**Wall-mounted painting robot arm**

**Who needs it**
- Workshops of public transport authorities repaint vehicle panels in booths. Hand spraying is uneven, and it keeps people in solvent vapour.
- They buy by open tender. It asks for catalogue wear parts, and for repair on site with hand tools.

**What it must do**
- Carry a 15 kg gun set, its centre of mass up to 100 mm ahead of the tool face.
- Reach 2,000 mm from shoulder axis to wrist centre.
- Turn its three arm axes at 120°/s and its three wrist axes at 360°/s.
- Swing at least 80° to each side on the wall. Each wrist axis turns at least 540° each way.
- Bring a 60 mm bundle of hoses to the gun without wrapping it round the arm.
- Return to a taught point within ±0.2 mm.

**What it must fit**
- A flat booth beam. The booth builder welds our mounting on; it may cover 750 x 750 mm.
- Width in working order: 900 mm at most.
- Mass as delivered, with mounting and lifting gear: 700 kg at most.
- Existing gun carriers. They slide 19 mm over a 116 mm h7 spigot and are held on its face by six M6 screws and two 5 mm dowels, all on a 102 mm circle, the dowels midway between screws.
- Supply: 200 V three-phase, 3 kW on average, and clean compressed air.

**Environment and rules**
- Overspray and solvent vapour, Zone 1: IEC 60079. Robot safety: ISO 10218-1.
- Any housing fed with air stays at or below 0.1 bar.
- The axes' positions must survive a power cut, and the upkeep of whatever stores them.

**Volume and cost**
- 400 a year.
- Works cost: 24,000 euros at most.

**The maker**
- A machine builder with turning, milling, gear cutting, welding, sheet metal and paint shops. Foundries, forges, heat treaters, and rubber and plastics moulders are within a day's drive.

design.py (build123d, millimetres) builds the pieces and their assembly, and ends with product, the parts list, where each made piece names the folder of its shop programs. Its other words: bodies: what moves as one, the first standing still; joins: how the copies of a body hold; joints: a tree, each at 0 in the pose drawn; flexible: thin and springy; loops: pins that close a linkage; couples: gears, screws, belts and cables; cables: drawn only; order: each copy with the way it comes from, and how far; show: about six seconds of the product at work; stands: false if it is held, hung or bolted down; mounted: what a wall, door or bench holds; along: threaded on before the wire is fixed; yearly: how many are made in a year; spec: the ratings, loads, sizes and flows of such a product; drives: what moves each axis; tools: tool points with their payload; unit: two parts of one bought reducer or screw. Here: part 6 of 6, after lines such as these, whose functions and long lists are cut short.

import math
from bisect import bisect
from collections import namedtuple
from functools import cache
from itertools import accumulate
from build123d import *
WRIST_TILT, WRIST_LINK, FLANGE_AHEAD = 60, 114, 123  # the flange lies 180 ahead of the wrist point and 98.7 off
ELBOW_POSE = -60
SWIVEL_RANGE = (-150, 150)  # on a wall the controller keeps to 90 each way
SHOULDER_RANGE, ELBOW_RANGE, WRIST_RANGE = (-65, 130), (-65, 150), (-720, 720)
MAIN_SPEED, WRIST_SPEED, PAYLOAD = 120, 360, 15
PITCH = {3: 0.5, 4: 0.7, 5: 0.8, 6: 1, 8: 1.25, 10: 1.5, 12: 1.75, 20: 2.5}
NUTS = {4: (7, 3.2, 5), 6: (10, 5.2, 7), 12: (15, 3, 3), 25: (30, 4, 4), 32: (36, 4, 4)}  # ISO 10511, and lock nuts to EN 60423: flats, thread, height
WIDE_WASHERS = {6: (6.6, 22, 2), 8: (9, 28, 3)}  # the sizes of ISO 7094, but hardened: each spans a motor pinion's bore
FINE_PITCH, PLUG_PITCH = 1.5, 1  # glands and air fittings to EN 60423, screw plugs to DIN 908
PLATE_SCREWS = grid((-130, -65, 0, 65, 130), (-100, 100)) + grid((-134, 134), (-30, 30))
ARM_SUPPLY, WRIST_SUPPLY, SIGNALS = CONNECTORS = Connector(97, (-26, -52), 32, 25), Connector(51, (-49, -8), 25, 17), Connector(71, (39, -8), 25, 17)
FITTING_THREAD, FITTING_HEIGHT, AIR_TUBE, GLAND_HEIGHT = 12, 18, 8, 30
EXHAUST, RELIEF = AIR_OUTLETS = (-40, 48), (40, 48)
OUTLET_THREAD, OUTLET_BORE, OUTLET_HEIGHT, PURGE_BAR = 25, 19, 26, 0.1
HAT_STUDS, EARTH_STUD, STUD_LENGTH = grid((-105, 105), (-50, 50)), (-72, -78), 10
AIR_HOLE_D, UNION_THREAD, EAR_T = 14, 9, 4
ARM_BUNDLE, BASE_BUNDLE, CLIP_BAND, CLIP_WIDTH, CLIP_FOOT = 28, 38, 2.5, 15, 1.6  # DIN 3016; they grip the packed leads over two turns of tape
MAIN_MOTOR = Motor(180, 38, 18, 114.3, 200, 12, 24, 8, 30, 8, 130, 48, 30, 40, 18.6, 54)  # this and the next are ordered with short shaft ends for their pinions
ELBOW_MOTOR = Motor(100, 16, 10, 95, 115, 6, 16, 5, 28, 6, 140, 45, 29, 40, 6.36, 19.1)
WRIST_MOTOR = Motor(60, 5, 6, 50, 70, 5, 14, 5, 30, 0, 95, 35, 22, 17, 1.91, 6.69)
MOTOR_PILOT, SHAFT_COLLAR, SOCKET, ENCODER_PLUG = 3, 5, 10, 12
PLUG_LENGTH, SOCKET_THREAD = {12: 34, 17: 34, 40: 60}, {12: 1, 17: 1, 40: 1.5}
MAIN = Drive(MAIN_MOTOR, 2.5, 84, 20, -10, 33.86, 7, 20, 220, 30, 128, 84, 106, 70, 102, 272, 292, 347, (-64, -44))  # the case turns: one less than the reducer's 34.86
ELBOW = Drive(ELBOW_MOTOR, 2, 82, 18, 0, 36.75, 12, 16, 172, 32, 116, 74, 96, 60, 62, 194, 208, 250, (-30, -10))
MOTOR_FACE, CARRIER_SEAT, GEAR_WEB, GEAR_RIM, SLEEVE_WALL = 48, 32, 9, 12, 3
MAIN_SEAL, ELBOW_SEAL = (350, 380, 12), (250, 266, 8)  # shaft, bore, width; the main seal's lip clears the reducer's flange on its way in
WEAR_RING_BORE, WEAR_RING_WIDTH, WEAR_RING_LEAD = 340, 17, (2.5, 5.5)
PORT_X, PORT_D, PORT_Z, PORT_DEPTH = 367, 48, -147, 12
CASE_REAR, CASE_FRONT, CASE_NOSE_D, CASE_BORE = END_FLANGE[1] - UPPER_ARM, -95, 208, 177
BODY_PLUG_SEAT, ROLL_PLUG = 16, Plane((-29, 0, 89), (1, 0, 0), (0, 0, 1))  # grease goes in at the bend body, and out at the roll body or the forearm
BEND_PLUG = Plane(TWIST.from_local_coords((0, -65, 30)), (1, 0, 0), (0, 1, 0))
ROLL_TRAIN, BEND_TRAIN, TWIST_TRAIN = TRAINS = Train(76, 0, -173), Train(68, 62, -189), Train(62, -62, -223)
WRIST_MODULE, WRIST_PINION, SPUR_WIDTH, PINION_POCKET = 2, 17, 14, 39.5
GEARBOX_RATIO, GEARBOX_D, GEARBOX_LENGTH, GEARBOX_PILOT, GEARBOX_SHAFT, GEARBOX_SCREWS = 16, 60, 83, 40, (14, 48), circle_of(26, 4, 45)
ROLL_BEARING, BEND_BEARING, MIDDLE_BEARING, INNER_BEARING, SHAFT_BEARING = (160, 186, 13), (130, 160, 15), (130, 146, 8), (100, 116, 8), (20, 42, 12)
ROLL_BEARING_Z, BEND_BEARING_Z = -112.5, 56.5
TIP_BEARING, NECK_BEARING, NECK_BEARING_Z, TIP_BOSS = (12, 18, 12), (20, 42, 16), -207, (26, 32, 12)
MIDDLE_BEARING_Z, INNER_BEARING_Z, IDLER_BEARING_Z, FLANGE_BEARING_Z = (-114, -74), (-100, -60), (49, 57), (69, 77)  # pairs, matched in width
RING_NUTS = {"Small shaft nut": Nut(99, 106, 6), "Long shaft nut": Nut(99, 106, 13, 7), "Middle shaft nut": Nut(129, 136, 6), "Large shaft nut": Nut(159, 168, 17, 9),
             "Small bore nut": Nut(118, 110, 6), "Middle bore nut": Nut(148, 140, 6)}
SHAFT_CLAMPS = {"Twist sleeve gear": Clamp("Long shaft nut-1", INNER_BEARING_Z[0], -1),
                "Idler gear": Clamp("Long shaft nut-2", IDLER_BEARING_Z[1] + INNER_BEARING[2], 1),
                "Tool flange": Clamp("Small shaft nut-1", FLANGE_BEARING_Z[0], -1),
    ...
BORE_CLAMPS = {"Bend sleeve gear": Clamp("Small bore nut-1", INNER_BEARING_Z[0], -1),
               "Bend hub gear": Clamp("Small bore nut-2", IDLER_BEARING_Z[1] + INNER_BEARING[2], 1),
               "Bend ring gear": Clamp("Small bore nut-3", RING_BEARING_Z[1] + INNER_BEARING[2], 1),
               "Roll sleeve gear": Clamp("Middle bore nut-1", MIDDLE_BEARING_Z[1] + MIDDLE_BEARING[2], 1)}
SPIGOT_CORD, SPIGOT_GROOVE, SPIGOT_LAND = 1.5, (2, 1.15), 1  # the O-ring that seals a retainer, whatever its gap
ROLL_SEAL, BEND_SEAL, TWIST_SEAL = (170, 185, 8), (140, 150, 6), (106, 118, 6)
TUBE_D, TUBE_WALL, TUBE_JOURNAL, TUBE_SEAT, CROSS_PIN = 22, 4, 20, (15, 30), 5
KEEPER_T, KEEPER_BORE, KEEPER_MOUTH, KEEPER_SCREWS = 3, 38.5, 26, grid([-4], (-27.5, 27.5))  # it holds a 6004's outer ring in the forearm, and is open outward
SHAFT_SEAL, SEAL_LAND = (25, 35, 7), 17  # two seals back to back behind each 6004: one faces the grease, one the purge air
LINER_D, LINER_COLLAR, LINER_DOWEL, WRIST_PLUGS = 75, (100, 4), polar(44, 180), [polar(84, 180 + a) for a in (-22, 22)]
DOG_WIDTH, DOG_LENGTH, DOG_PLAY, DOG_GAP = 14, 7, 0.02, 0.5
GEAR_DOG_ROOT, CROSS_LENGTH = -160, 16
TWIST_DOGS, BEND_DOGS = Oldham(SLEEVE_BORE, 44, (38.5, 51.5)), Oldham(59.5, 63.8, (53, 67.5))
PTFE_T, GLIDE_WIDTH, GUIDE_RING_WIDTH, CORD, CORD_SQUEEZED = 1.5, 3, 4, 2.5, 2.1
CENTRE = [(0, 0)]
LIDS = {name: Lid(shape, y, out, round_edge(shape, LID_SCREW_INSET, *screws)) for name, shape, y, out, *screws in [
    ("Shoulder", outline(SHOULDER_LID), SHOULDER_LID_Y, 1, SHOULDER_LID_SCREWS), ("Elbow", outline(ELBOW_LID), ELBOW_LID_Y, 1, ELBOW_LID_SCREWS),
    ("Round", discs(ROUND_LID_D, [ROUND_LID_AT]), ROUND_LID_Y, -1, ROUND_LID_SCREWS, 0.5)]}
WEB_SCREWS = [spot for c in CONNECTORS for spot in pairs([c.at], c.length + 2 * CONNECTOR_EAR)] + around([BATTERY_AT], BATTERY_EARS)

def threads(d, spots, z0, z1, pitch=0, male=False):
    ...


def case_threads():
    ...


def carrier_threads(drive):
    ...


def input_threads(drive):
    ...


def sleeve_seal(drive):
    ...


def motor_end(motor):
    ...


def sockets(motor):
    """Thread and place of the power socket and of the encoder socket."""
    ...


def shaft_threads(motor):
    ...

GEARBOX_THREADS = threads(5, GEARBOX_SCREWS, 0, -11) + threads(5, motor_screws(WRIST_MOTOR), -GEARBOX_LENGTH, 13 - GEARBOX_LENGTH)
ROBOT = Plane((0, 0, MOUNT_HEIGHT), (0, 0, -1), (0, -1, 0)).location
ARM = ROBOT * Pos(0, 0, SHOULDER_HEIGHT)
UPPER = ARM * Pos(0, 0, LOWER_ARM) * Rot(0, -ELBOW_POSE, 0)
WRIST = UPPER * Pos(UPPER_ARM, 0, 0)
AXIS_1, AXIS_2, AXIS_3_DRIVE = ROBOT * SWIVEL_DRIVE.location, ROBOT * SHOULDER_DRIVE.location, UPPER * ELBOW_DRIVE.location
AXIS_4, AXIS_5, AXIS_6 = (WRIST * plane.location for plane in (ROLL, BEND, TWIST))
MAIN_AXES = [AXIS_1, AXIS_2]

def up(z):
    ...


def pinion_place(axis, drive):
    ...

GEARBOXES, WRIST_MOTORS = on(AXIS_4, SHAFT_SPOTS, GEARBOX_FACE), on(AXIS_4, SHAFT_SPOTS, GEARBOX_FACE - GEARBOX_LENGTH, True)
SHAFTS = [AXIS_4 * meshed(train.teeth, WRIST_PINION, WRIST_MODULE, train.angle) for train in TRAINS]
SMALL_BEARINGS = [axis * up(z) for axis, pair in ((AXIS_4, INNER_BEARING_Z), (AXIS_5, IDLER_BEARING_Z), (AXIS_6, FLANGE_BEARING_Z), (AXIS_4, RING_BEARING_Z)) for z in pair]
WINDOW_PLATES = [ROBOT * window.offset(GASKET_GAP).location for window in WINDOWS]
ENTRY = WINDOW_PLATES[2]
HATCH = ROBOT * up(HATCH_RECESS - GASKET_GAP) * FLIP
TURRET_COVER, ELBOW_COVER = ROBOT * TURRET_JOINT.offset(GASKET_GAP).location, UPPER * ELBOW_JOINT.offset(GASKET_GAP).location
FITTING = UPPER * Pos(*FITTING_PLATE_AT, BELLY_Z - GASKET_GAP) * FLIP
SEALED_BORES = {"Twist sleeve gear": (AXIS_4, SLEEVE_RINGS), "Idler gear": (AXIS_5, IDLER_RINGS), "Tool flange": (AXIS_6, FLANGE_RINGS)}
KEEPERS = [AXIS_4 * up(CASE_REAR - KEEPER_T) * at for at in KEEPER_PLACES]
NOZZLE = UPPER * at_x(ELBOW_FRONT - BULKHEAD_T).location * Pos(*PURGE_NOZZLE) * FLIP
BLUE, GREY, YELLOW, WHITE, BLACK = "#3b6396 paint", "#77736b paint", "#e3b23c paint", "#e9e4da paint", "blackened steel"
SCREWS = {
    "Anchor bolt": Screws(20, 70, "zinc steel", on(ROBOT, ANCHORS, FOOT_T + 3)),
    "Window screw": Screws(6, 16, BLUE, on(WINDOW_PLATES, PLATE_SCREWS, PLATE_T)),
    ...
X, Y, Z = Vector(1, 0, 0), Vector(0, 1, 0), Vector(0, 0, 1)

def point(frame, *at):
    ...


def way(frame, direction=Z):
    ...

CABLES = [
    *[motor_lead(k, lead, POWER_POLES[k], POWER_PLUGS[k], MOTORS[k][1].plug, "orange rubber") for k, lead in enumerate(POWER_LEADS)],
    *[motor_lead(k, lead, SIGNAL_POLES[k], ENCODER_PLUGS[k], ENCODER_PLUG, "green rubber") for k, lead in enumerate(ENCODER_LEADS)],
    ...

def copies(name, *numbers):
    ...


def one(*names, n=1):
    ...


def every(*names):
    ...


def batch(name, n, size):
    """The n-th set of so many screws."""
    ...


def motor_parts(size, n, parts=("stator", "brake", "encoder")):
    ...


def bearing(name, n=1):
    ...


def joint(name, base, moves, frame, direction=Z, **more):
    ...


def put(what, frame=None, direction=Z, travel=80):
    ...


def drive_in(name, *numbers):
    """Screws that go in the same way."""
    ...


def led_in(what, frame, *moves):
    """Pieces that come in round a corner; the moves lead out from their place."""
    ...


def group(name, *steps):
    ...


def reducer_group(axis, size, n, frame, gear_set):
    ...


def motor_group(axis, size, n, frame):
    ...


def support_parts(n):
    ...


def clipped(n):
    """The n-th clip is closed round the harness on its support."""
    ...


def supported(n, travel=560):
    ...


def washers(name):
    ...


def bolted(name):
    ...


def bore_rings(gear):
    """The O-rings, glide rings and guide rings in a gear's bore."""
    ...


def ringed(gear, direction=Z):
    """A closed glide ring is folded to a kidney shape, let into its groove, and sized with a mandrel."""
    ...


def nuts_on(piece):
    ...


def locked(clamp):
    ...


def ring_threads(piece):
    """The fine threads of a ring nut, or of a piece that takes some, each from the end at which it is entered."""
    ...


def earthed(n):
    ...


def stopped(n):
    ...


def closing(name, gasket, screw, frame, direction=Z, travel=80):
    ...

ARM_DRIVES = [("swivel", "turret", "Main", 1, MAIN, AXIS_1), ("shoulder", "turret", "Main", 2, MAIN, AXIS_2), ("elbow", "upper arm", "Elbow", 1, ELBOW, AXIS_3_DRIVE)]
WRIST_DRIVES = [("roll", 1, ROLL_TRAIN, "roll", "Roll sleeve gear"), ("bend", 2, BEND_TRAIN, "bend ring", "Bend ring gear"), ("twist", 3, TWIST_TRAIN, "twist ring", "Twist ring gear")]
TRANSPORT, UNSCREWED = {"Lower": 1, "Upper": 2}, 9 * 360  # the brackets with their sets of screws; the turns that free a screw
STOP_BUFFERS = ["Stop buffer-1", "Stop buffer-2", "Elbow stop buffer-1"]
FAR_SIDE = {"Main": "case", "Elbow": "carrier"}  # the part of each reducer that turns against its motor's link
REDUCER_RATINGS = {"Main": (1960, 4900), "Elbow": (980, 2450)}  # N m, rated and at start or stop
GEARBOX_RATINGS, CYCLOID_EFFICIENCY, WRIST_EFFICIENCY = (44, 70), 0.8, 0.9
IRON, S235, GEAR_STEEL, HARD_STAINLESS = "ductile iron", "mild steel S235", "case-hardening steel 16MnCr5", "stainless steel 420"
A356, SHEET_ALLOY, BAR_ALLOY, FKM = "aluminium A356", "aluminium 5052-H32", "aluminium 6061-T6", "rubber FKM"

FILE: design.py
MADE = [
    (S235, WHITE, ["Wall plate"]),
    (S235, YELLOW, ["Lower transport bracket", "Upper transport bracket"]),
    (IRON, BLUE, ["Base", "Turret"]),
    (A356, BLUE, ["Turret cover", "Lower arm", "Elbow housing", "Elbow cover", "Forearm"]),
    (A356, GREY, ["Wrist gear case", "Roll body", "Bend body"]),
    (S235, BLUE, ["Blank plate", "Entry plate", "Hatch", "Fitting plate"]),
    (SHEET_ALLOY, BLUE, ["Shoulder lid", "Elbow lid", "Round lid"]),
    (FKM, "black rubber", ["Window gasket", "Hatch gasket", "Turret gasket", "Shoulder lid gasket", "Elbow lid gasket", "Round lid gasket", "Elbow gasket", "Fitting gasket"]),
    ("rubber NBR", "black rubber", ["Stop buffer", "Elbow stop buffer"]),
    ("galvanised steel DX51D", "zinc steel", ["Connector bracket", "Harness support"]),
    ("FR4", "green plastic", ["Battery board"]),
    (GEAR_STEEL, "steel", ["Main centre gear", "Elbow centre gear", "Main pinion", "Elbow pinion", "Roll pinion", "Bend pinion", "Twist pinion",
                           "Bend ring gear", "Twist ring gear", "Roll sleeve gear", "Bend sleeve gear", "Twist sleeve gear", "Bend hub gear", "Idler gear"]),
    (HARD_STAINLESS, "stainless steel", ["Tool flange", "Hose guide"]),
    ("structural steel S355", "steel", ["Drive tube", "Bend spacer", "Twist spacer", "Bend outer spacer", "Twist outer spacer", "Pinion spacer", "Gear plate",
                                        "Presser ring", "Bearing keeper", *RING_NUTS]),
    ("phosphor bronze", "bronze", ["Bend cross ring", "Twist cross ring"]),
    (BAR_ALLOY, "aluminium", ["Main cable sleeve", "Elbow cable sleeve", "Motor bulkhead", "Hose liner"]),
    (BAR_ALLOY, GREY, ["Roll retainer", "Bend retainer", "Flange collar"]),
    ("steel DC01", "steel", ["Small shim", "Large shim"]),
]


def unit(name, bought, **parts):
    """The parts of one bought unit: grams, finish and threads of each."""
    return {f"{name} {part}": {"bought": bought, "material": "steel", "grams": grams, "finish": finish, **({"threads": more[0]} if any(more) else {})}
            for part, (grams, finish, *more) in parts.items()}


def servo(size, motor, watts, grams):
    plugs = [thread for d, spot in sockets(motor) for thread in threads(d, [spot], motor_end(motor), motor_end(motor) + SOCKET, SOCKET_THREAD[d], True)]
    return unit(f"{size} motor", f"AC servo motor 200 V {watts} W, {motor.torque} N m, {motor.frame} mm flange, {motor.shaft} mm keyed and sealed shaft, with 24 V holding brake and absolute encoder",
                stator=(0.55 * grams, "black paint"), rotor=(0.22 * grams, "steel", shaft_threads(motor)), brake=(0.19 * grams, "dark grey paint"), encoder=(0.04 * grams, "black plastic", plugs))


def crossed_rollers(name, series, size, grams):
    return unit(f"{name} bearing", f"crossed roller bearing {series}{size[0]}{size[2]:02d}, {size[0]} x {size[1]} x {size[2]}", inner=(0.45 * grams, "steel"), outer=(0.55 * grams, "steel"))


def union(bought, d, grams):
    return {"bought": bought, "material": "brass", "finish": "nickel", "grams": grams, "threads": threads(d, CENTRE, 0, -UNION_THREAD, FINE_PITCH, True)}


def lock_nut(d, grams):
    return {"bought": f"lock nut EN 60423 M{d} x {FINE_PITCH}", "material": "brass", "finish": "nickel", "grams": grams, "threads": threads(d, CENTRE, 0, NUTS[d][1], FINE_PITCH)}


product = {
    "name": "Wall-mounted painting robot",
    "yearly": 400,
    "pieces": {
        **{name: {"folder": name.lower().replace(" ", "_"), "material": material, "finish": finish, **({"threads": ring_threads(name)} if ring_threads(name) else {})}
           for material, finish, names in MADE for name in names},
        **{name: {"bought": f"ISO4762 M{s.d}x{s.length}", "material": "steel", "finish": s.finish} for name, s in SCREWS.items()},
        **servo("Main", MAIN_MOTOR, 2900, 19500), **servo("Elbow", ELBOW_MOTOR, 2000, 6800), **servo("Wrist", WRIST_MOTOR, 600, 2200),
        **unit("Main reducer", "hollow cycloidal reducer, closed gearhead with flanged input hub and main bearings, 1960 N m, 34.86:1", case=(29300, BLACK, case_threads()),
               carrier=(14900, "steel", carrier_threads(MAIN)), input=(11400, "steel", input_threads(MAIN))),
        **unit("Elbow reducer", "hollow cycloidal reducer, closed gearhead with flanged input hub and main bearings, 980 N m, 36.75:1", case=(6800, BLACK),
               carrier=(6400, "steel", carrier_threads(ELBOW)), input=(5400, "steel", input_threads(ELBOW))),
        **unit("Gearbox", "planetary gearbox, size 60, 16:1, under 5 arcmin, plain shaft {} h6 x {}".format(*GEARBOX_SHAFT), case=(750, "aluminium", GEARBOX_THREADS),
               input=(130, "steel"), output=(235, "steel")),
        **{name: {"bought": f"clamp ring hub of a backlash-free jaw coupling, size 24, bore {bore} H7, grips {torque} N m", "material": "aluminium", "finish": "aluminium", "grams": grams}
           for name, bore, torque, grams in (("Gearbox coupling", GEARBOX_SHAFT[0], 84, 200), ("Shaft coupling", TUBE_JOURNAL, 140, 185))},
        "Coupling spider": {"bought": "preloaded spider of a backlash-free jaw coupling, size 24, 64 Shore D, 75 N m, 150 N m peak", "material": "TPU", "finish": "green plastic"},
        **crossed_rollers("Roll", "RA", ROLL_BEARING, 590), **crossed_rollers("Bend", "RB", BEND_BEARING, 720),

        **crossed_rollers("Middle", "RA", MIDDLE_BEARING, 180), **crossed_rollers("Small", "RA", INNER_BEARING, 140),
        "Shaft bearing inner": {"bought": "BEARING 6004"}, "Shaft bearing outer": {"bought": "BEARING 6004"},  # open: they run in the wrist's grease
        "Shaft wear ring": {"bought": f"seal race IR {SHAFT_BEARING[0]} x {SHAFT_SEAL[0]} x {SEAL_LAND}, hardened and plunge-ground", "material": "bearing steel 100Cr6", "finish": "steel"},
        **unit("Neck bearing", "double-row angular contact ball bearing 3004, {} x {} x {}".format(*NECK_BEARING), inner=(35, "steel"), outer=(55, "steel")),
        "Tip bearing": {"bought": "drawn cup needle bearing HK1212, {} x {} x {}".format(*TIP_BEARING), "material": "steel", "finish": "steel", "grams": 9},
        "Wear ring": {"bought": f"shaft wear sleeve {WEAR_RING_BORE} x {MAIN_SEAL[0]} x {WEAR_RING_WIDTH}, hardened and plunge-ground", "material": "bearing steel 100Cr6", "finish": "steel"},
        **{name: {"bought": "rotary shaft seal {} x {} x {}, FKM".format(*size), "material": FKM, "finish": "black rubber"} for name, size in {
            "Main seal": MAIN_SEAL, "Elbow seal": ELBOW_SEAL, "Main sleeve seal": sleeve_seal(MAIN), "Elbow sleeve seal": sleeve_seal(ELBOW),
            "Roll seal": ROLL_SEAL, "Bend seal": BEND_SEAL, "Twist seal": TWIST_SEAL, "Shaft seal": SHAFT_SEAL}.items()},
        **{f"{axis} O-ring": {"bought": f"O-ring {bore} x {SPIGOT_CORD}, FKM", "material": FKM, "finish": "black rubber"} for axis, bore in (("Roll", 180), ("Bend", 155), ("Twist", 112))},
        **{name: {"bought": f"keyed round plug M{d}, {rating}", "material": "brass", "finish": "nickel", "grams": grams, "threads": threads(d, CENTRE, 0, SOCKET - 1, SOCKET_THREAD[d])}
           for name, d, rating, grams in [("Main power plug", MAIN_MOTOR.plug, "6 poles, 630 V 75 A", 320), ("Power plug", WRIST_MOTOR.plug, "7 poles, 630 V 20 A", 60),
                                          ("Encoder plug", ENCODER_PLUG, "8 poles, 30 V 2 A", 25)]},
        **{name: {"bought": size, "material": "steel"} for name, size in {
            "Base dowel": "ISO2338 12x30", "Root dowel": "ISO2338 8x20", "Wrist dowel": "ISO2338 6x16", "Liner dowel": "ISO2338 4x12",
            "Stud nut": "ISO7040 M6", "Clip nut": "ISO7040 M6", "Connector nut": "ISO10511 M4", "Anchor washer": "ISO7089 M20", "Standoff": "STANDOFF M3x8"}.items()},
        "Cross pin": {"bought": f"heavy coiled spring pin ISO 8748, {CROSS_PIN} x {TUBE_D}", "material": "spring steel", "finish": "steel"},
        **{name: {"bought": "hardened wide washer {} x {} x {}, 45 HRC".format(*WIDE_WASHERS[d]), "material": "steel", "finish": BLACK}
           for name, d in (("Main pinion washer", 8), ("Elbow pinion washer", 6))},
        **{f"{name} washer": {"bought": f"hardened washer {size}, 300 HV", "material": "steel", "finish": BLUE}
           for name, size in (("Shoulder case", "ISO 7089 M12"), ("Root", "ISO 7089 M12"), ("Elbow carrier", "ISO 7092 M10"))},
        "Large gland nut": lock_nut(ARM_SUPPLY.gland, 14), "Gland nut": lock_nut(OUTLET_THREAD, 10), "Fitting nut": lock_nut(FITTING_THREAD, 2),
        "Weld stud": {"bought": f"weld stud M6 x {STUD_LENGTH}, without flange", "material": S235, "finish": "steel", "threads": threads(6, CENTRE, 0, STUD_LENGTH, male=True)},
        "Earth lug": {"bought": "earth ring terminal M6, angled, for two wires of 4 mm2", "material": "copper", "finish": "tin"},
        **{name: {"bought": f"rubber-lined P-clip DIN 3016, {bundle} x {CLIP_WIDTH}", "material": "steel", "finish": "zinc steel", "grams": grams}
           for name, bundle, grams in (("Harness clip", ARM_BUNDLE, 19), ("Large harness clip", BASE_BUNDLE, 24))},
        "O-ring": {"bought": f"ORING {LINER_D + 2 * PTFE_T:g}x{CORD}", "material": FKM},
        **{name: {"bought": f"{kind} of carbon-filled PTFE, {LINER_D} x {LINER_D + 2 * PTFE_T:g} x {width}", "material": "PTFE", "finish": "dark grey plastic", "flexible": True}
           for name, kind, width in (("Glide ring", "rotary glide ring", GLIDE_WIDTH), ("Guide ring", "slit guide ring", GUIDE_RING_WIDTH))},
        "Large cable gland": union("Ex cable gland M32 x 1.5, with its sealing ring", ARM_SUPPLY.gland, 140),
        "Cable gland": union("Ex cable gland M25 x 1.5, with its sealing ring", SIGNALS.gland, 90),
        "Exhaust union": union("hose union M25 x 1.5, open bore of 19 mm", OUTLET_THREAD, 70),
        "Relief valve": union(f"enclosure relief valve M25 x 1.5, opens at {PURGE_BAR} bar, with spark arrester", OUTLET_THREAD, 85),
        "Purge nozzle": union("push-in air fitting M12 x 1.5 for 8 mm tube, open bore", FITTING_THREAD, 18),
        "Air fitting": union("push-in bulkhead air fitting M12 x 1.5 for 8 mm tube, self-sealing", FITTING_THREAD, 22),
        "Blanking plug": union("hexagon blanking plug M12 x 1.5", FITTING_THREAD, 18),
        **{name: {"bought": "socket screw plug DIN 908 M10 x 1", "material": "steel", "finish": finish, "grams": 7, "threads": threads(10, CENTRE, 0, -8, PLUG_PITCH, True)}
           for name, finish in (("Screw plug", BLUE), ("Wrist screw plug", GREY))},
        "Core plug": {"bought": f"cup plug DIN 443, {PORT_D} mm", "material": "steel", "finish": BLUE, "grams": 38},
        "Grommet": {"bought": "rubber grommet 8 x 14 x 2", "material": "rubber NBR", "finish": "black rubber"},
        **{name: {"bought": f"keyed panel connector with its plug, {rating}", "material": "PBT", "finish": "grey plastic", "grams": grams} for name, rating, grams in [
            ("Base connector", "modular, 10 poles 1000 V 70 A, 6 brake poles and earth", 380), ("Wrist power connector", "18 poles and earth, 500 V 16 A", 130),
            ("Signal connector", "72 poles, 250 V 10 A", 170)]},
        "Battery pack": {"bought": "encoder back-up battery pack 3.6 V 4.8 Ah, primary cells with fuse, in its holder", "material": "ABS", "finish": "black plastic", "grams": 55},
    },
    "bodies": {
        "base": ["Wall plate-1", "Base-1"],
        "turret": [*one("Turret", "Turret cover", "Turret gasket"), *motor_parts("Main", 1), *motor_parts("Main", 2),
                   *[copy for name in ("Main reducer carrier", "Main cable sleeve", "Main power plug", "Encoder plug") for copy in copies(name, 1, 2)],
                   *every("Swivel carrier screw", "Shoulder carrier screw", "Main motor screw", "Turret cover screw"), *copies("Screw plug", 2, 3, 4, 5),
                   *support_parts(1), *support_parts(2), *copies("Wear ring", 1, 2), *one("Earth lug", "Earth screw", n=2)],
        "lower arm": [*one("Lower arm", "Elbow reducer carrier", "Elbow seal", "Elbow sleeve seal"), *one("Main reducer case", "Main sleeve seal", "Main seal", "Stop buffer", "Stop screw", n=2),
                      *support_parts(3), *support_parts(4), *support_parts(6), *washers("Shoulder case"), *washers("Elbow carrier"),
                      *one("Earth lug", "Earth screw", n=3), *copies("Screw plug", 9, 10),
                      *[copy for name in LIDS for copy in one(f"{name} lid", f"{name} lid gasket") + every(f"{name} lid screw")], *every("Shoulder case screw", "Elbow carrier screw")],
        "upper arm": [*one("Elbow housing", "Elbow cover", "Elbow gasket", "Elbow reducer case", "Elbow cable sleeve", "Fitting plate", "Fitting gasket", "Forearm", "Core plug",
                           "Motor bulkhead", "Hose liner", "Wrist gear case", "Gear plate", "Roll bearing outer", "Roll retainer", "Roll seal"),
                      *motor_parts("Elbow", 1), *one("Main power plug", "Stop screw", n=3), *copies("Screw plug", 6, 7, 8), *copies("Tip bearing", 1, 2),
                      *one("Elbow stop buffer", "Liner dowel", "Purge nozzle", "Neck bearing outer", "Presser ring", "Roll O-ring"), *washers("Root"),
                      *nuts_on("Gear plate"), "Small bearing outer-7", "Small bearing inner-8", *copies("Shaft seal", *range(1, 7)),
                      *support_parts(5), *one("Earth lug", "Earth screw", n=4), *copies("Fitting nut", *range(3, 9)),
                      *[copy for n in (1, 2, 3) for copy in motor_parts("Wrist", n) + one("Gearbox case", "Shaft bearing outer", "Bearing keeper", "Blanking plug", n=n)],
                      *copies("Air fitting", 3, 4, 5), *copies("Power plug", 1, 2, 3), *copies("Encoder plug", 3, 4, 5, 6), *copies("Root dowel", 1, 2), *copies("Wrist dowel", 1, 2, 3),
                      *every("Elbow case screw", "Elbow motor screw", "Elbow cover screw", "Fitting plate screw", "Root screw", "Bulkhead screw", "Gearbox screw",
                             "Wrist motor screw", "Upper wrist screw", "Lower wrist screw", "Gear plate screw", "Roll retainer screw", "Keeper screw", "Presser screw")],
        "roll body": [*one("Roll body", "Roll sleeve gear", "Roll bearing inner", "Bend bearing outer", "Bend retainer", "Bend seal", "Bend O-ring", "Hose guide", "Large shim",
                           "Wrist screw plug", "Bend outer spacer"), *nuts_on("Roll sleeve gear"), *copies("Middle bearing outer", 1, 2), *every("Roll body screw", "Bend retainer screw")],
        "bend body": [*one("Bend body", "Bend hub gear", "Bend bearing inner", "Flange collar", "Twist seal", "Twist O-ring"), *one("Hose guide", "Wrist screw plug", n=2),
                      *nuts_on("Bend hub gear"), *copies("Small shim", 1, 2), *copies("Small bearing outer", 3, 4, 5, 6), *every("Bend body screw", "Collar screw")],
        "flange": ["Tool flange-1", *nuts_on("Tool flange"), *bore_rings("Tool flange"), *copies("Small bearing inner", 5, 6)],
        "idler": ["Idler gear-1", *nuts_on("Idler gear"), *copies("Small bearing inner", 3, 4), *bore_rings("Idler gear")],
        "bend sleeve": [*one("Bend sleeve gear", "Bend spacer", "Twist outer spacer", "Bend cross ring"), *nuts_on("Bend sleeve gear"), *copies("Middle bearing inner", 1, 2),
                        *copies("Small bearing outer", 1, 2)],
        "twist sleeve": [*one("Twist sleeve gear", "Twist spacer", "Twist cross ring"), *nuts_on("Twist sleeve gear"), *copies("Small bearing inner", 1, 2), *bore_rings("Twist sleeve gear")],
        **{f"{name.lower()} bracket": [f"{name} transport bracket-1"] for name in TRANSPORT},
        **{screw.lower(): [screw] for screw in copies("Transport screw")},
        "bend ring": ["Bend ring gear-1", "Small bearing outer-8", *nuts_on("Bend ring gear")],
        "twist ring": ["Twist ring gear-1", "Small bearing inner-7", *nuts_on("Twist ring gear")],
        **{f"{axis} input": one(f"{size} centre gear", f"{size} reducer input", n=n) + batch("Centre gear screw", k, 6) for k, (axis, _, size, n, *_) in enumerate(ARM_DRIVES, 1)},
        **{f"{axis} rotor": one(f"{size} motor rotor", f"{size} pinion", f"{size} pinion washer", f"{size} pinion screw", n=n) for axis, _, size, n, *_ in ARM_DRIVES},
        **{f"{axis} shaft": [f"{axis.title()} pinion-1", *one("Drive tube", "Cross pin", "Shaft bearing inner", "Shaft wear ring", n=n),
                             *one("Shaft coupling", "Coupling spider", "Gearbox coupling", "Gearbox output", n=n),
                             *(one("Neck bearing inner", "Pinion spacer") if train is BEND_TRAIN else [])] for axis, n, train, *_ in WRIST_DRIVES},
        **{f"{axis} rotor": one("Wrist motor rotor", "Gearbox input", n=n) for axis, n, *_ in WRIST_DRIVES},
    },
    "joins": [
        *[[*one(hub, shaft, n=n), "clamp"] for hub, shaft in (("Gearbox coupling", "Gearbox output"), ("Shaft coupling", "Drive tube")) for n in (1, 2, 3)],
        *[[stud, "Entry plate-1", "weld"] for stud in copies("Weld stud", 1, 2, 3, 4, 5)],
        *[[stud, "Hatch-1", "weld"] for stud in copies("Weld stud", 6, 7)],
        *[[a, b, "press"] for b, held in {
            "Wall plate-1": copies("Base dowel", 1, 2), "Base-1": ["Main seal-1"], "Connector bracket-1": copies("Standoff", 1, 2, 3, 4),
            "Turret-1": copies("Main cable sleeve", 1, 2), "Lower arm-1": ["Main seal-2", "Elbow seal-1"], "Elbow housing-1": ["Elbow cable sleeve-1"],
            **{f"{size} reducer {FAR_SIDE[size]}-{n}": [f"{size} sleeve seal-{n}"] for _, _, size, n, *_ in ARM_DRIVES},
            "Forearm-1": [*one("Hose liner", "Liner dowel", "Core plug"), *copies("Root dowel", 1, 2), *copies("Wrist dowel", 1, 2), *copies("Shaft bearing outer", 1, 2, 3),
                          *copies("Shaft seal", *range(1, 7))],
            **{f"{axis.title()} pinion-1": one("Shaft bearing inner", "Shaft wear ring", "Cross pin", n=n) for axis, n, *_ in WRIST_DRIVES},
            **{f"Drive tube-{n}": [f"Cross pin-{n}"] for n in (1, 2, 3)},
            "Wrist gear case-1": ["Tip bearing-1", "Wrist dowel-3"], "Gear plate-1": ["Tip bearing-2"], "Roll sleeve gear-1": ["Roll bearing inner-1"],
            "Roll retainer-1": ["Roll seal-1"], "Bend retainer-1": ["Bend seal-1"], "Flange collar-1": ["Twist seal-1"]}.items() for a in held],
        ["Neck bearing inner-1", "Bend pinion-1", "press"],  # its outer ring floats in the gear plate
        *[[f"Drive tube-{n}", f"{axis.title()} pinion-1", "glue"] for axis, n, *_ in WRIST_DRIVES],  # retaining compound; the cross pin carries the torque
        *[[buffer, f"Stop screw-{n}", "glue"] for n, buffer in enumerate(STOP_BUFFERS, 1)],
        *[[ring, "Turret-1", "glue"] for ring in copies("Wear ring", 1, 2)],  # retaining compound, which seals them too
        *[[a, b, "glue"] for b, held in {  # retaining compound, against creep; shoulders, ring nuts and retainers clamp the rings
            "Roll sleeve gear-1": copies("Middle bearing outer", 1, 2),
            "Bend sleeve gear-1": [*copies("Middle bearing inner", 1, 2), *copies("Small bearing outer", 1, 2)], "Twist sleeve gear-1": copies("Small bearing inner", 1, 2),
            "Bend hub gear-1": ["Bend bearing inner-1", *copies("Small bearing outer", 3, 4)], "Idler gear-1": copies("Small bearing inner", 3, 4),
            "Gear plate-1": ["Small bearing outer-7", "Small bearing inner-8"], "Twist ring gear-1": ["Small bearing inner-7"], "Bend ring gear-1": ["Small bearing outer-8"],
            "Tool flange-1": copies("Small bearing inner", 5, 6)}.items() for a in held],
        *[[ring, f"{seat}-1", "snap"] for ring, seat in {  # each springs into its groove
            "Roll O-ring-1": "Roll retainer", "Bend O-ring-1": "Bend retainer", "Twist O-ring-1": "Flange collar",
            "Grommet-1": "Connector bracket", "Grommet-2": "Connector bracket"}.items()],
        *[[ring, f"{gear}-1", "snap"] for gear in SEALED_BORES for ring in bore_rings(gear)],
    ],
    "joints": [
        joint("swivel", "base", "turret", AXIS_1, range=SWIVEL_RANGE),
        joint("shoulder", "turret", "lower arm", AXIS_2, -Z, range=SHOULDER_RANGE),
        joint("elbow", "lower arm", "upper arm", AXIS_3_DRIVE, range=[limit - ELBOW_POSE for limit in ELBOW_RANGE]),
        joint("roll", "upper arm", "roll body", AXIS_4 * up(ROLL_BEARING_Z), range=WRIST_RANGE),
        joint("bend", "roll body", "bend body", AXIS_5 * up(BEND_BEARING_Z), range=WRIST_RANGE),
        joint("twist", "bend body", "flange", AXIS_6 * up(FLANGE_BEARING_Z[1]), range=WRIST_RANGE),
        joint("idler", "bend body", "idler", AXIS_5 * up(IDLER_BEARING_Z[1])),
        joint("bend sleeve", "roll body", "bend sleeve", AXIS_4 * up(MIDDLE_BEARING_Z[1])),
        joint("twist sleeve", "bend sleeve", "twist sleeve", AXIS_4 * up(INNER_BEARING_Z[1])),
        joint("bend ring", "upper arm", "bend ring", SMALL_BEARINGS[7]),
        joint("twist ring", "upper arm", "twist ring", SMALL_BEARINGS[6]),
        *[joint(f"{axis} input", body, f"{axis} input", frame) for axis, body, _, _, _, frame in ARM_DRIVES],
        *[joint(f"{axis} rotor", body, f"{axis} rotor", pinion_place(frame, drive) * up(MOTOR_FACE)) for axis, body, _, _, drive, frame in ARM_DRIVES],
        *[joint(f"{axis} shaft", "upper arm", f"{axis} shaft", SHAFTS[n - 1] * up(CASE_REAR - KEEPER_T)) for axis, n, *_ in WRIST_DRIVES],
        *[joint(f"{axis} rotor", "upper arm", f"{axis} rotor", WRIST_MOTORS[n - 1], -Z) for axis, n, *_ in WRIST_DRIVES],
        # Before the robot is first run, the transport screws come out and the brackets are lifted away: the lower one bars the shoulder at about 100 degrees.
        *[joint(screw.lower(), "turret", screw.lower(), at, type="screw", pitch=PITCH[12], range=(0, UNSCREWED), comes_out=True)
          for screw, at in zip(copies("Transport screw"), SCREWS["Transport screw"].places)],
        *[joint(f"{name.lower()} bracket", "turret", f"{name.lower()} bracket", SCREWS["Transport screw"].places[4 * n - 1], type="slide", range=(0, 60), loose=True,
                after={screw.lower(): UNSCREWED for screw in batch("Transport screw", n, 4)}) for name, n in TRANSPORT.items()],
    ],
    "loops": [{"between": [f"{axis} sleeve", f"{axis} ring"], "type": "slot", "along": way(AXIS_4, X), "axis": way(AXIS_4),
               "at": point(AXIS_4, (dogs.bore + dogs.outside) / 2, 0, GEAR_DOG_ROOT + DOG_LENGTH / 2)} for axis, dogs in (("bend", BEND_DOGS), ("twist", TWIST_DOGS))],
    "couples": [
        *[{"follows": f"{axis} input", "drive": axis, "ratio": drive.ratio * (1 if drive is MAIN else -1), "between": one(f"{size} reducer input", f"{size} reducer {FAR_SIDE[size]}", n=n), "unit": True}
          for axis, _, size, n, drive, _ in ARM_DRIVES],
        *[{"follows": f"{axis} rotor", "drive": f"{axis} input", "ratio": -drive.wheel / drive.pinion, "between": one(f"{size} pinion", f"{size} centre gear", n=n)}
          for axis, _, size, n, drive, _ in ARM_DRIVES],
        {"follows": "bend sleeve", "drive": "bend", "ratio": 1, "between": ["Bend sleeve gear-1", "Bend hub gear-1"]},
        {"follows": "idler", "drive": "twist", "ratio": 1, "between": ["Idler gear-1", "Tool flange-1"]},
        {"follows": "twist sleeve", "drive": "idler", "ratio": 1, "between": ["Twist sleeve gear-1", "Idler gear-1"]},
        *[{"follows": f"{axis} shaft", "drive": driven, "ratio": -train.teeth / WRIST_PINION, "between": one(f"{axis.title()} pinion", gear)} for axis, _, train, driven, gear in WRIST_DRIVES],
        *[{"follows": f"{axis} rotor", "drive": f"{axis} shaft", "ratio": GEARBOX_RATIO, "between": one("Gearbox input", "Gearbox output", n=n), "unit": True} for axis, n, *_ in WRIST_DRIVES],
    ],
    "drives": [
        *[{"joint": axis, "by": motor_parts(size, n, ("stator", "rotor")), "speed": MAIN_SPEED, "brake": True,
           **{word: round(min(limit, torque * drive.ratio * drive.wheel / drive.pinion * CYCLOID_EFFICIENCY))
              for word, torque, limit in zip(("rated", "peak"), drive.motor[-2:], REDUCER_RATINGS[size])}} for axis, _, size, n, drive, _ in ARM_DRIVES],
        # The wrist speeds are those of one axis alone; where the three rolls add up, the controller slows them to the motors' 6000 rpm.
        *[{"joint": axis, "by": motor_parts("Wrist", n, ("stator", "rotor")), "speed": WRIST_SPEED, "brake": True, **({"with": WRIST_DRIVES[n - 2][0]} if n > 1 else {}),
           **{word: round(min(limit, torque * GEARBOX_RATIO) * train.teeth / WRIST_PINION * WRIST_EFFICIENCY)
              for word, torque, limit in zip(("rated", "peak"), WRIST_MOTOR[-2:], GEARBOX_RATINGS)}} for axis, n, train, *_ in WRIST_DRIVES],
    ],
    "tools": [{"on": "Tool flange-1", "at": point(AXIS_6, 0, 0, FLANGE_AHEAD), "payload_kg": PAYLOAD}],
    "cables": CABLES,
    "order": [
        put("Base-1"),
        reducer_group("swivel", "Main", 1, AXIS_1, 1), put("@swivel reducer", ROBOT, Z, 120), drive_in("Swivel case screw"), put("Main seal-1", ROBOT),
        *stopped(1), *earthed(1),
        group("turret", put("Turret-1"), *[put(f"Wear ring-{n}", axis, -Z) for n, axis in enumerate(MAIN_AXES, 1)]),
        put("@turret", ROBOT), drive_in("Swivel carrier screw"), put("Main cable sleeve-1", AXIS_1, Z, 700), *supported(1),
        reducer_group("shoulder", "Main", 2, AXIS_2, 2), put("@shoulder reducer", ROBOT, Y), drive_in("Shoulder carrier screw"), put("Main cable sleeve-2", AXIS_2, Z, 700),
        motor_group("shoulder", "Main", 2, AXIS_2), put("@shoulder motor", AXIS_2, Z, 560), drive_in("Main motor screw", 5, 6, 7, 8),
        motor_group("swivel", "Main", 1, AXIS_1), put("@swivel motor", AXIS_1, Z, 560), drive_in("Main motor screw", 1, 2, 3, 4),
        *[put(one("Main power plug", "Encoder plug", n=n), MAIN_AXES[n - 1]) for n in (1, 2)], *supported(2), *earthed(2),
        group("lower arm", put("Lower arm-1"), put(["Main seal-2", "Elbow seal-1"], ARM, -Y), *stopped(2), put(copies("Screw plug", 9, 10), ARM, X)),
        put("@lower arm", ARM, Y, 140), *bolted("Shoulder case"),
        reducer_group("elbow", "Elbow", 1, AXIS_3_DRIVE, 3), motor_group("elbow", "Elbow", 1, AXIS_3_DRIVE),
        group("elbow", put("Elbow housing-1"), put("@elbow reducer", UPPER, Y), drive_in("Elbow case screw"), put("Elbow cable sleeve-1", UPPER, -Y, 500),
              put("@elbow motor", UPPER, -Y, 420), drive_in("Elbow motor screw"), *stopped(3), put("Screw plug-6", UPPER)),
        put("@elbow", UPPER, -Y, 100), *bolted("Elbow carrier"), *supported(3), *supported(6, 160), *supported(4), *supported(5), *earthed(3), *earthed(4),
        group("wrist drives", put("Motor bulkhead-1"), put("Purge nozzle-1", NOZZLE),
              *[put(one("Gearbox case", "Gearbox input", "Gearbox output", n=n), UPPER, -X) for n in (1, 2, 3)], drive_in("Gearbox screw"),
              *[put(motor_parts("Wrist", n) + [f"Wrist motor rotor-{n}"], UPPER, -X) for n in (1, 2, 3)], drive_in("Wrist motor screw"),
              *[put(copies(name, 1, 2, 3), UPPER, X) for name in ("Gearbox coupling", "Coupling spider")]),
        *[group(f"{axis} shaft", put(f"{axis.title()} pinion-1"), *[put(what, UPPER, -X, 100) for what in (bearing("Neck"), "Pinion spacer-1") if train is BEND_TRAIN],
                *[put(what, UPPER, -X) for what in (bearing("Shaft", n), f"Shaft wear ring-{n}", f"Drive tube-{n}")], put(f"Cross pin-{n}", SHAFTS[n - 1], X))
          for axis, n, train, *_ in WRIST_DRIVES],
        # The bare tubes pass through the seals. Their hubs are tightened through the open root, and the gear motors then plug into them.
        group("forearm", put("Forearm-1"), put(copies("Root dowel", 1, 2), UPPER, -X), put(["Liner dowel-1", *copies("Wrist dowel", 1, 2)], UPPER, X),
              put(copies("Screw plug", 7, 8), UPPER, -X), put(copies("Shaft seal", 1, 2, 3), UPPER, X), put(copies("Shaft seal", 4, 5, 6), UPPER, X),
              *[put(f"@{axis} shaft", UPPER, X, 660) for axis, *_ in WRIST_DRIVES], led_in(["Bearing keeper-2"], KEEPERS[1], Z * 8, X * -38, Z * 100),
              put(copies("Bearing keeper", 1, 3), UPPER, X, 120), put(copies("Keeper screw"), UPPER, X, 120), put("Hose liner-1", UPPER, X),
              put(copies("Shaft coupling", 1, 2, 3), UPPER, -X, 120), put("@wrist drives", UPPER, -X), drive_in("Bulkhead screw"), put("Core plug-1", UPPER, -Z)),
        put("@forearm", UPPER, X, 270), *bolted("Root"),
        put(["Main power plug-3", "Encoder plug-3"], UPPER, -Y), put(copies("Power plug", 1, 2, 3) + copies("Encoder plug", 4, 5, 6), UPPER, -X, 30),
        group("twist sleeve", put("Twist sleeve gear-1"), *ringed("Twist sleeve gear"),
              *[put(what, AXIS_4, -Z, 130) for what in (bearing("Small", 2), "Twist spacer-1", "Twist outer spacer-1", bearing("Small", 1))], locked(SHAFT_CLAMPS["Twist sleeve gear"])),
        group("inner sleeves", put("Bend sleeve gear-1"),
              *[put(what, AXIS_4, -Z, 130) for what in (bearing("Middle", 2), "Bend spacer-1", "Bend outer spacer-1", bearing("Middle", 1))], locked(SHAFT_CLAMPS["Bend sleeve gear"]),
              put("@twist sleeve", AXIS_4, -Z, 170), locked(BORE_CLAMPS["Bend sleeve gear"])),
        *[group(name.lower(), put(f"{name}-1"), put(f"{axis} seal-1", frame), put(f"{axis} O-ring-1", frame, -Z))
          for name, axis, frame in (("Roll retainer", "Roll", AXIS_4), ("Bend retainer", "Bend", AXIS_5), ("Flange collar", "Twist", AXIS_6))],
        group("bend hub", put("Bend hub gear-1"), *[put(what, AXIS_5, -Z) for what in ("@bend retainer", bearing("Bend"))], locked(SHAFT_CLAMPS["Bend hub gear"]),
              *[put(what, AXIS_5) for what in ("Small shim-1", bearing("Small", 3), bearing("Small", 4))], locked(BORE_CLAMPS["Bend hub gear"]),
              put("Idler gear-1", AXIS_5, -Z), locked(SHAFT_CLAMPS["Idler gear"]), *ringed("Idler gear")),
        group("flange", put("Tool flange-1"), *[put(what, AXIS_6, -Z, 100) for what in ("@flange collar", bearing("Small", 6), bearing("Small", 5))],
              locked(SHAFT_CLAMPS["Tool flange"]), *ringed("Tool flange", -Z)),
        group("wrist bodies", put("Roll sleeve gear-1"), put("@inner sleeves", AXIS_4, Z, 130), locked(BORE_CLAMPS["Roll sleeve gear"]), put("Hose guide-1", AXIS_4),
              put("Roll body-1", AXIS_4, Z, 140), drive_in("Roll body screw"),
              *[put(what, AXIS_4, -Z, 130) for what in ("@roll retainer", bearing("Roll"))], locked(SHAFT_CLAMPS["Roll sleeve gear"]),
              put("Large shim-1", AXIS_5), put("@bend hub", AXIS_5), drive_in("Bend retainer screw"), put("Hose guide-2", AXIS_5), put("Bend body-1", AXIS_5, Z, 100),
              drive_in("Bend body screw"), put("Small shim-2", AXIS_6), put("@flange", AXIS_6), drive_in("Collar screw"),
              put("Wrist screw plug-1", WRIST, ROLL_PLUG.z_dir), put("Wrist screw plug-2", WRIST, BEND_PLUG.z_dir)),
        group("twist ring", put("Twist ring gear-1"), put("Presser ring-1", AXIS_4), put(bearing("Small", 7), AXIS_4), locked(SHAFT_CLAMPS["Twist ring gear"])),
        group("bend ring", put("Bend ring gear-1"), put(bearing("Small", 8), AXIS_4), locked(BORE_CLAMPS["Bend ring gear"])),
        group("ring gears", put("Gear plate-1"), put("Tip bearing-2", AXIS_4, -Z), put("@twist ring", AXIS_4, -Z), drive_in("Presser screw"),
              put("@bend ring", AXIS_4), locked(SHAFT_CLAMPS["Gear plate"])),
        group("wrist", put("Wrist gear case-1"), put(["Tip bearing-1", "Wrist dowel-3"], AXIS_4, -Z, 100), put("@wrist bodies", AXIS_4, Z, 160),
              put(copies("Roll retainer screw"), AXIS_4, -Z, 150), put(one("Bend cross ring", "Twist cross ring"), AXIS_4, -Z, 100),
              put("@ring gears", AXIS_4, -Z), drive_in("Gear plate screw")),
        put("@wrist", AXIS_4, Z, 190), drive_in("Upper wrist screw"), led_in(copies("Lower wrist screw"), AXIS_4, Z * 94, X * 80),
        *closing("Elbow cover-1", "Elbow gasket-1", "Elbow cover screw", ELBOW_COVER, Z, 200),
        group("fittings", put("Fitting plate-1"), put(copies("Blanking plug", 1, 2, 3) + copies("Air fitting", 3, 4, 5), FITTING), put(copies("Fitting nut", *range(3, 9)), FITTING, -Z)),
        *closing("@fittings", "Fitting gasket-1", "Fitting plate screw", FITTING),
        *[step for name, lid in LIDS.items() for step in closing(f"{name} lid-1", f"{name} lid gasket-1", f"{name} lid screw", ARM, Y * lid.out)],
        *closing("Turret cover-1", "Turret gasket-1", "Turret cover screw", TURRET_COVER), put(copies("Screw plug", 1, 2, 3, 4), ROBOT, X), put("Screw plug-5", ROBOT, -X),
        clipped(7), group("hatch", put("Hatch-1"), *[put(what, ROBOT) for what in (copies("Weld stud", 6, 7), "@support 7", copies("Stud nut", 6, 7))]),
        *closing("@hatch", "Hatch gasket-1", "Hatch screw", HATCH, Z, 100),
        group("connectors", put("Connector bracket-1"), put(copies("Grommet", 1, 2) + copies("Standoff", 1, 2, 3, 4), ENTRY, Z, 110), put("Battery board-1", ENTRY, -Z), drive_in("Board screw"),
              put(one("Battery pack", "Base connector", "Wrist power connector", "Signal connector"), ENTRY, -Z), drive_in("Connector screw"),
              put(copies("Connector nut", *range(1, len(WEB_SCREWS) + 1)), ENTRY, Z, 110)),
        group("entry", put("Entry plate-1"), put(copies("Weld stud", 1, 2, 3, 4, 5), ENTRY, -Z),
              put(one("Large cable gland", "Exhaust union", "Relief valve") + copies("Cable gland", 1, 2) + copies("Air fitting", 1, 2), ENTRY),
              put(["Earth lug-5", "Large gland nut-1", *copies("Gland nut", 1, 2, 3, 4), *copies("Fitting nut", 1, 2)], ENTRY, -Z), put("Stud nut-5", ENTRY, -Z),
              put("@connectors", ENTRY, -Z), put(copies("Stud nut", 1, 2, 3, 4), ENTRY, -Z)),
        *[step for n, plate in enumerate(["Blank plate-1", "Blank plate-2", "@entry"]) for step in (
            put(f"Window gasket-{n + 1}", WINDOW_PLATES[n]), put(plate, WINDOW_PLATES[n], Z, 140),
            drive_in("Window screw", *range(n * len(PLATE_SCREWS) + 1, (n + 1) * len(PLATE_SCREWS) + 1)))],
        put("Lower transport bracket-1", ROBOT, X, 60), drive_in("Transport screw", 1, 2, 3, 4), put("Upper transport bracket-1", ROBOT, -X), drive_in("Transport screw", 5, 6, 7, 8),
        group("wall plate", put("Wall plate-1"), put(copies("Base dowel", 1, 2), ROBOT)),
        put("@wall plate", ROBOT, -Z),
        *[led_in(copies(name, *numbers), ROBOT, Z * 75, X * side * 200) for numbers, side in (((1, 2), -1), ((3, 4), 1)) for name in ("Anchor washer", "Anchor bolt")],
    ],
    "show": [{"move": dict(zip(("swivel", "shoulder", "elbow", "roll", "bend", "twist"), angles)), "seconds": seconds} for *angles, seconds in [
        (78, -20, 14, -36, 114, -11, 0.8), (84, 38, 84, -28, 77, -6, 0.8), (83, 21, 82, -20, 74, -21, 0.3), (78, -17, 41, -38, 114, -36, 0.5),
        (0, -55, 40, 0, 0, 0, 0.8), (-78, -17, 41, 38, -114, 126, 0.8), (-86, 52, 112, 25, -62, 95, 0.8), (-78, -20, 14, 36, -114, 101, 0.9), (0, 0, 0, 0, 0, 0, 0.8)]],
    "stands": False,
    "mounted": ["Wall plate-1"],
    "spec": {"grams": 485000 + 102000 + 32000,
             "volts": 200, "watts": 3000,
             "flows": [{"of": "air", "bar": PURGE_BAR, "in": point(NOZZLE, 0, 0, 0), "out": point(ENTRY, *EXHAUST, OUTLET_HEIGHT)}]},
}
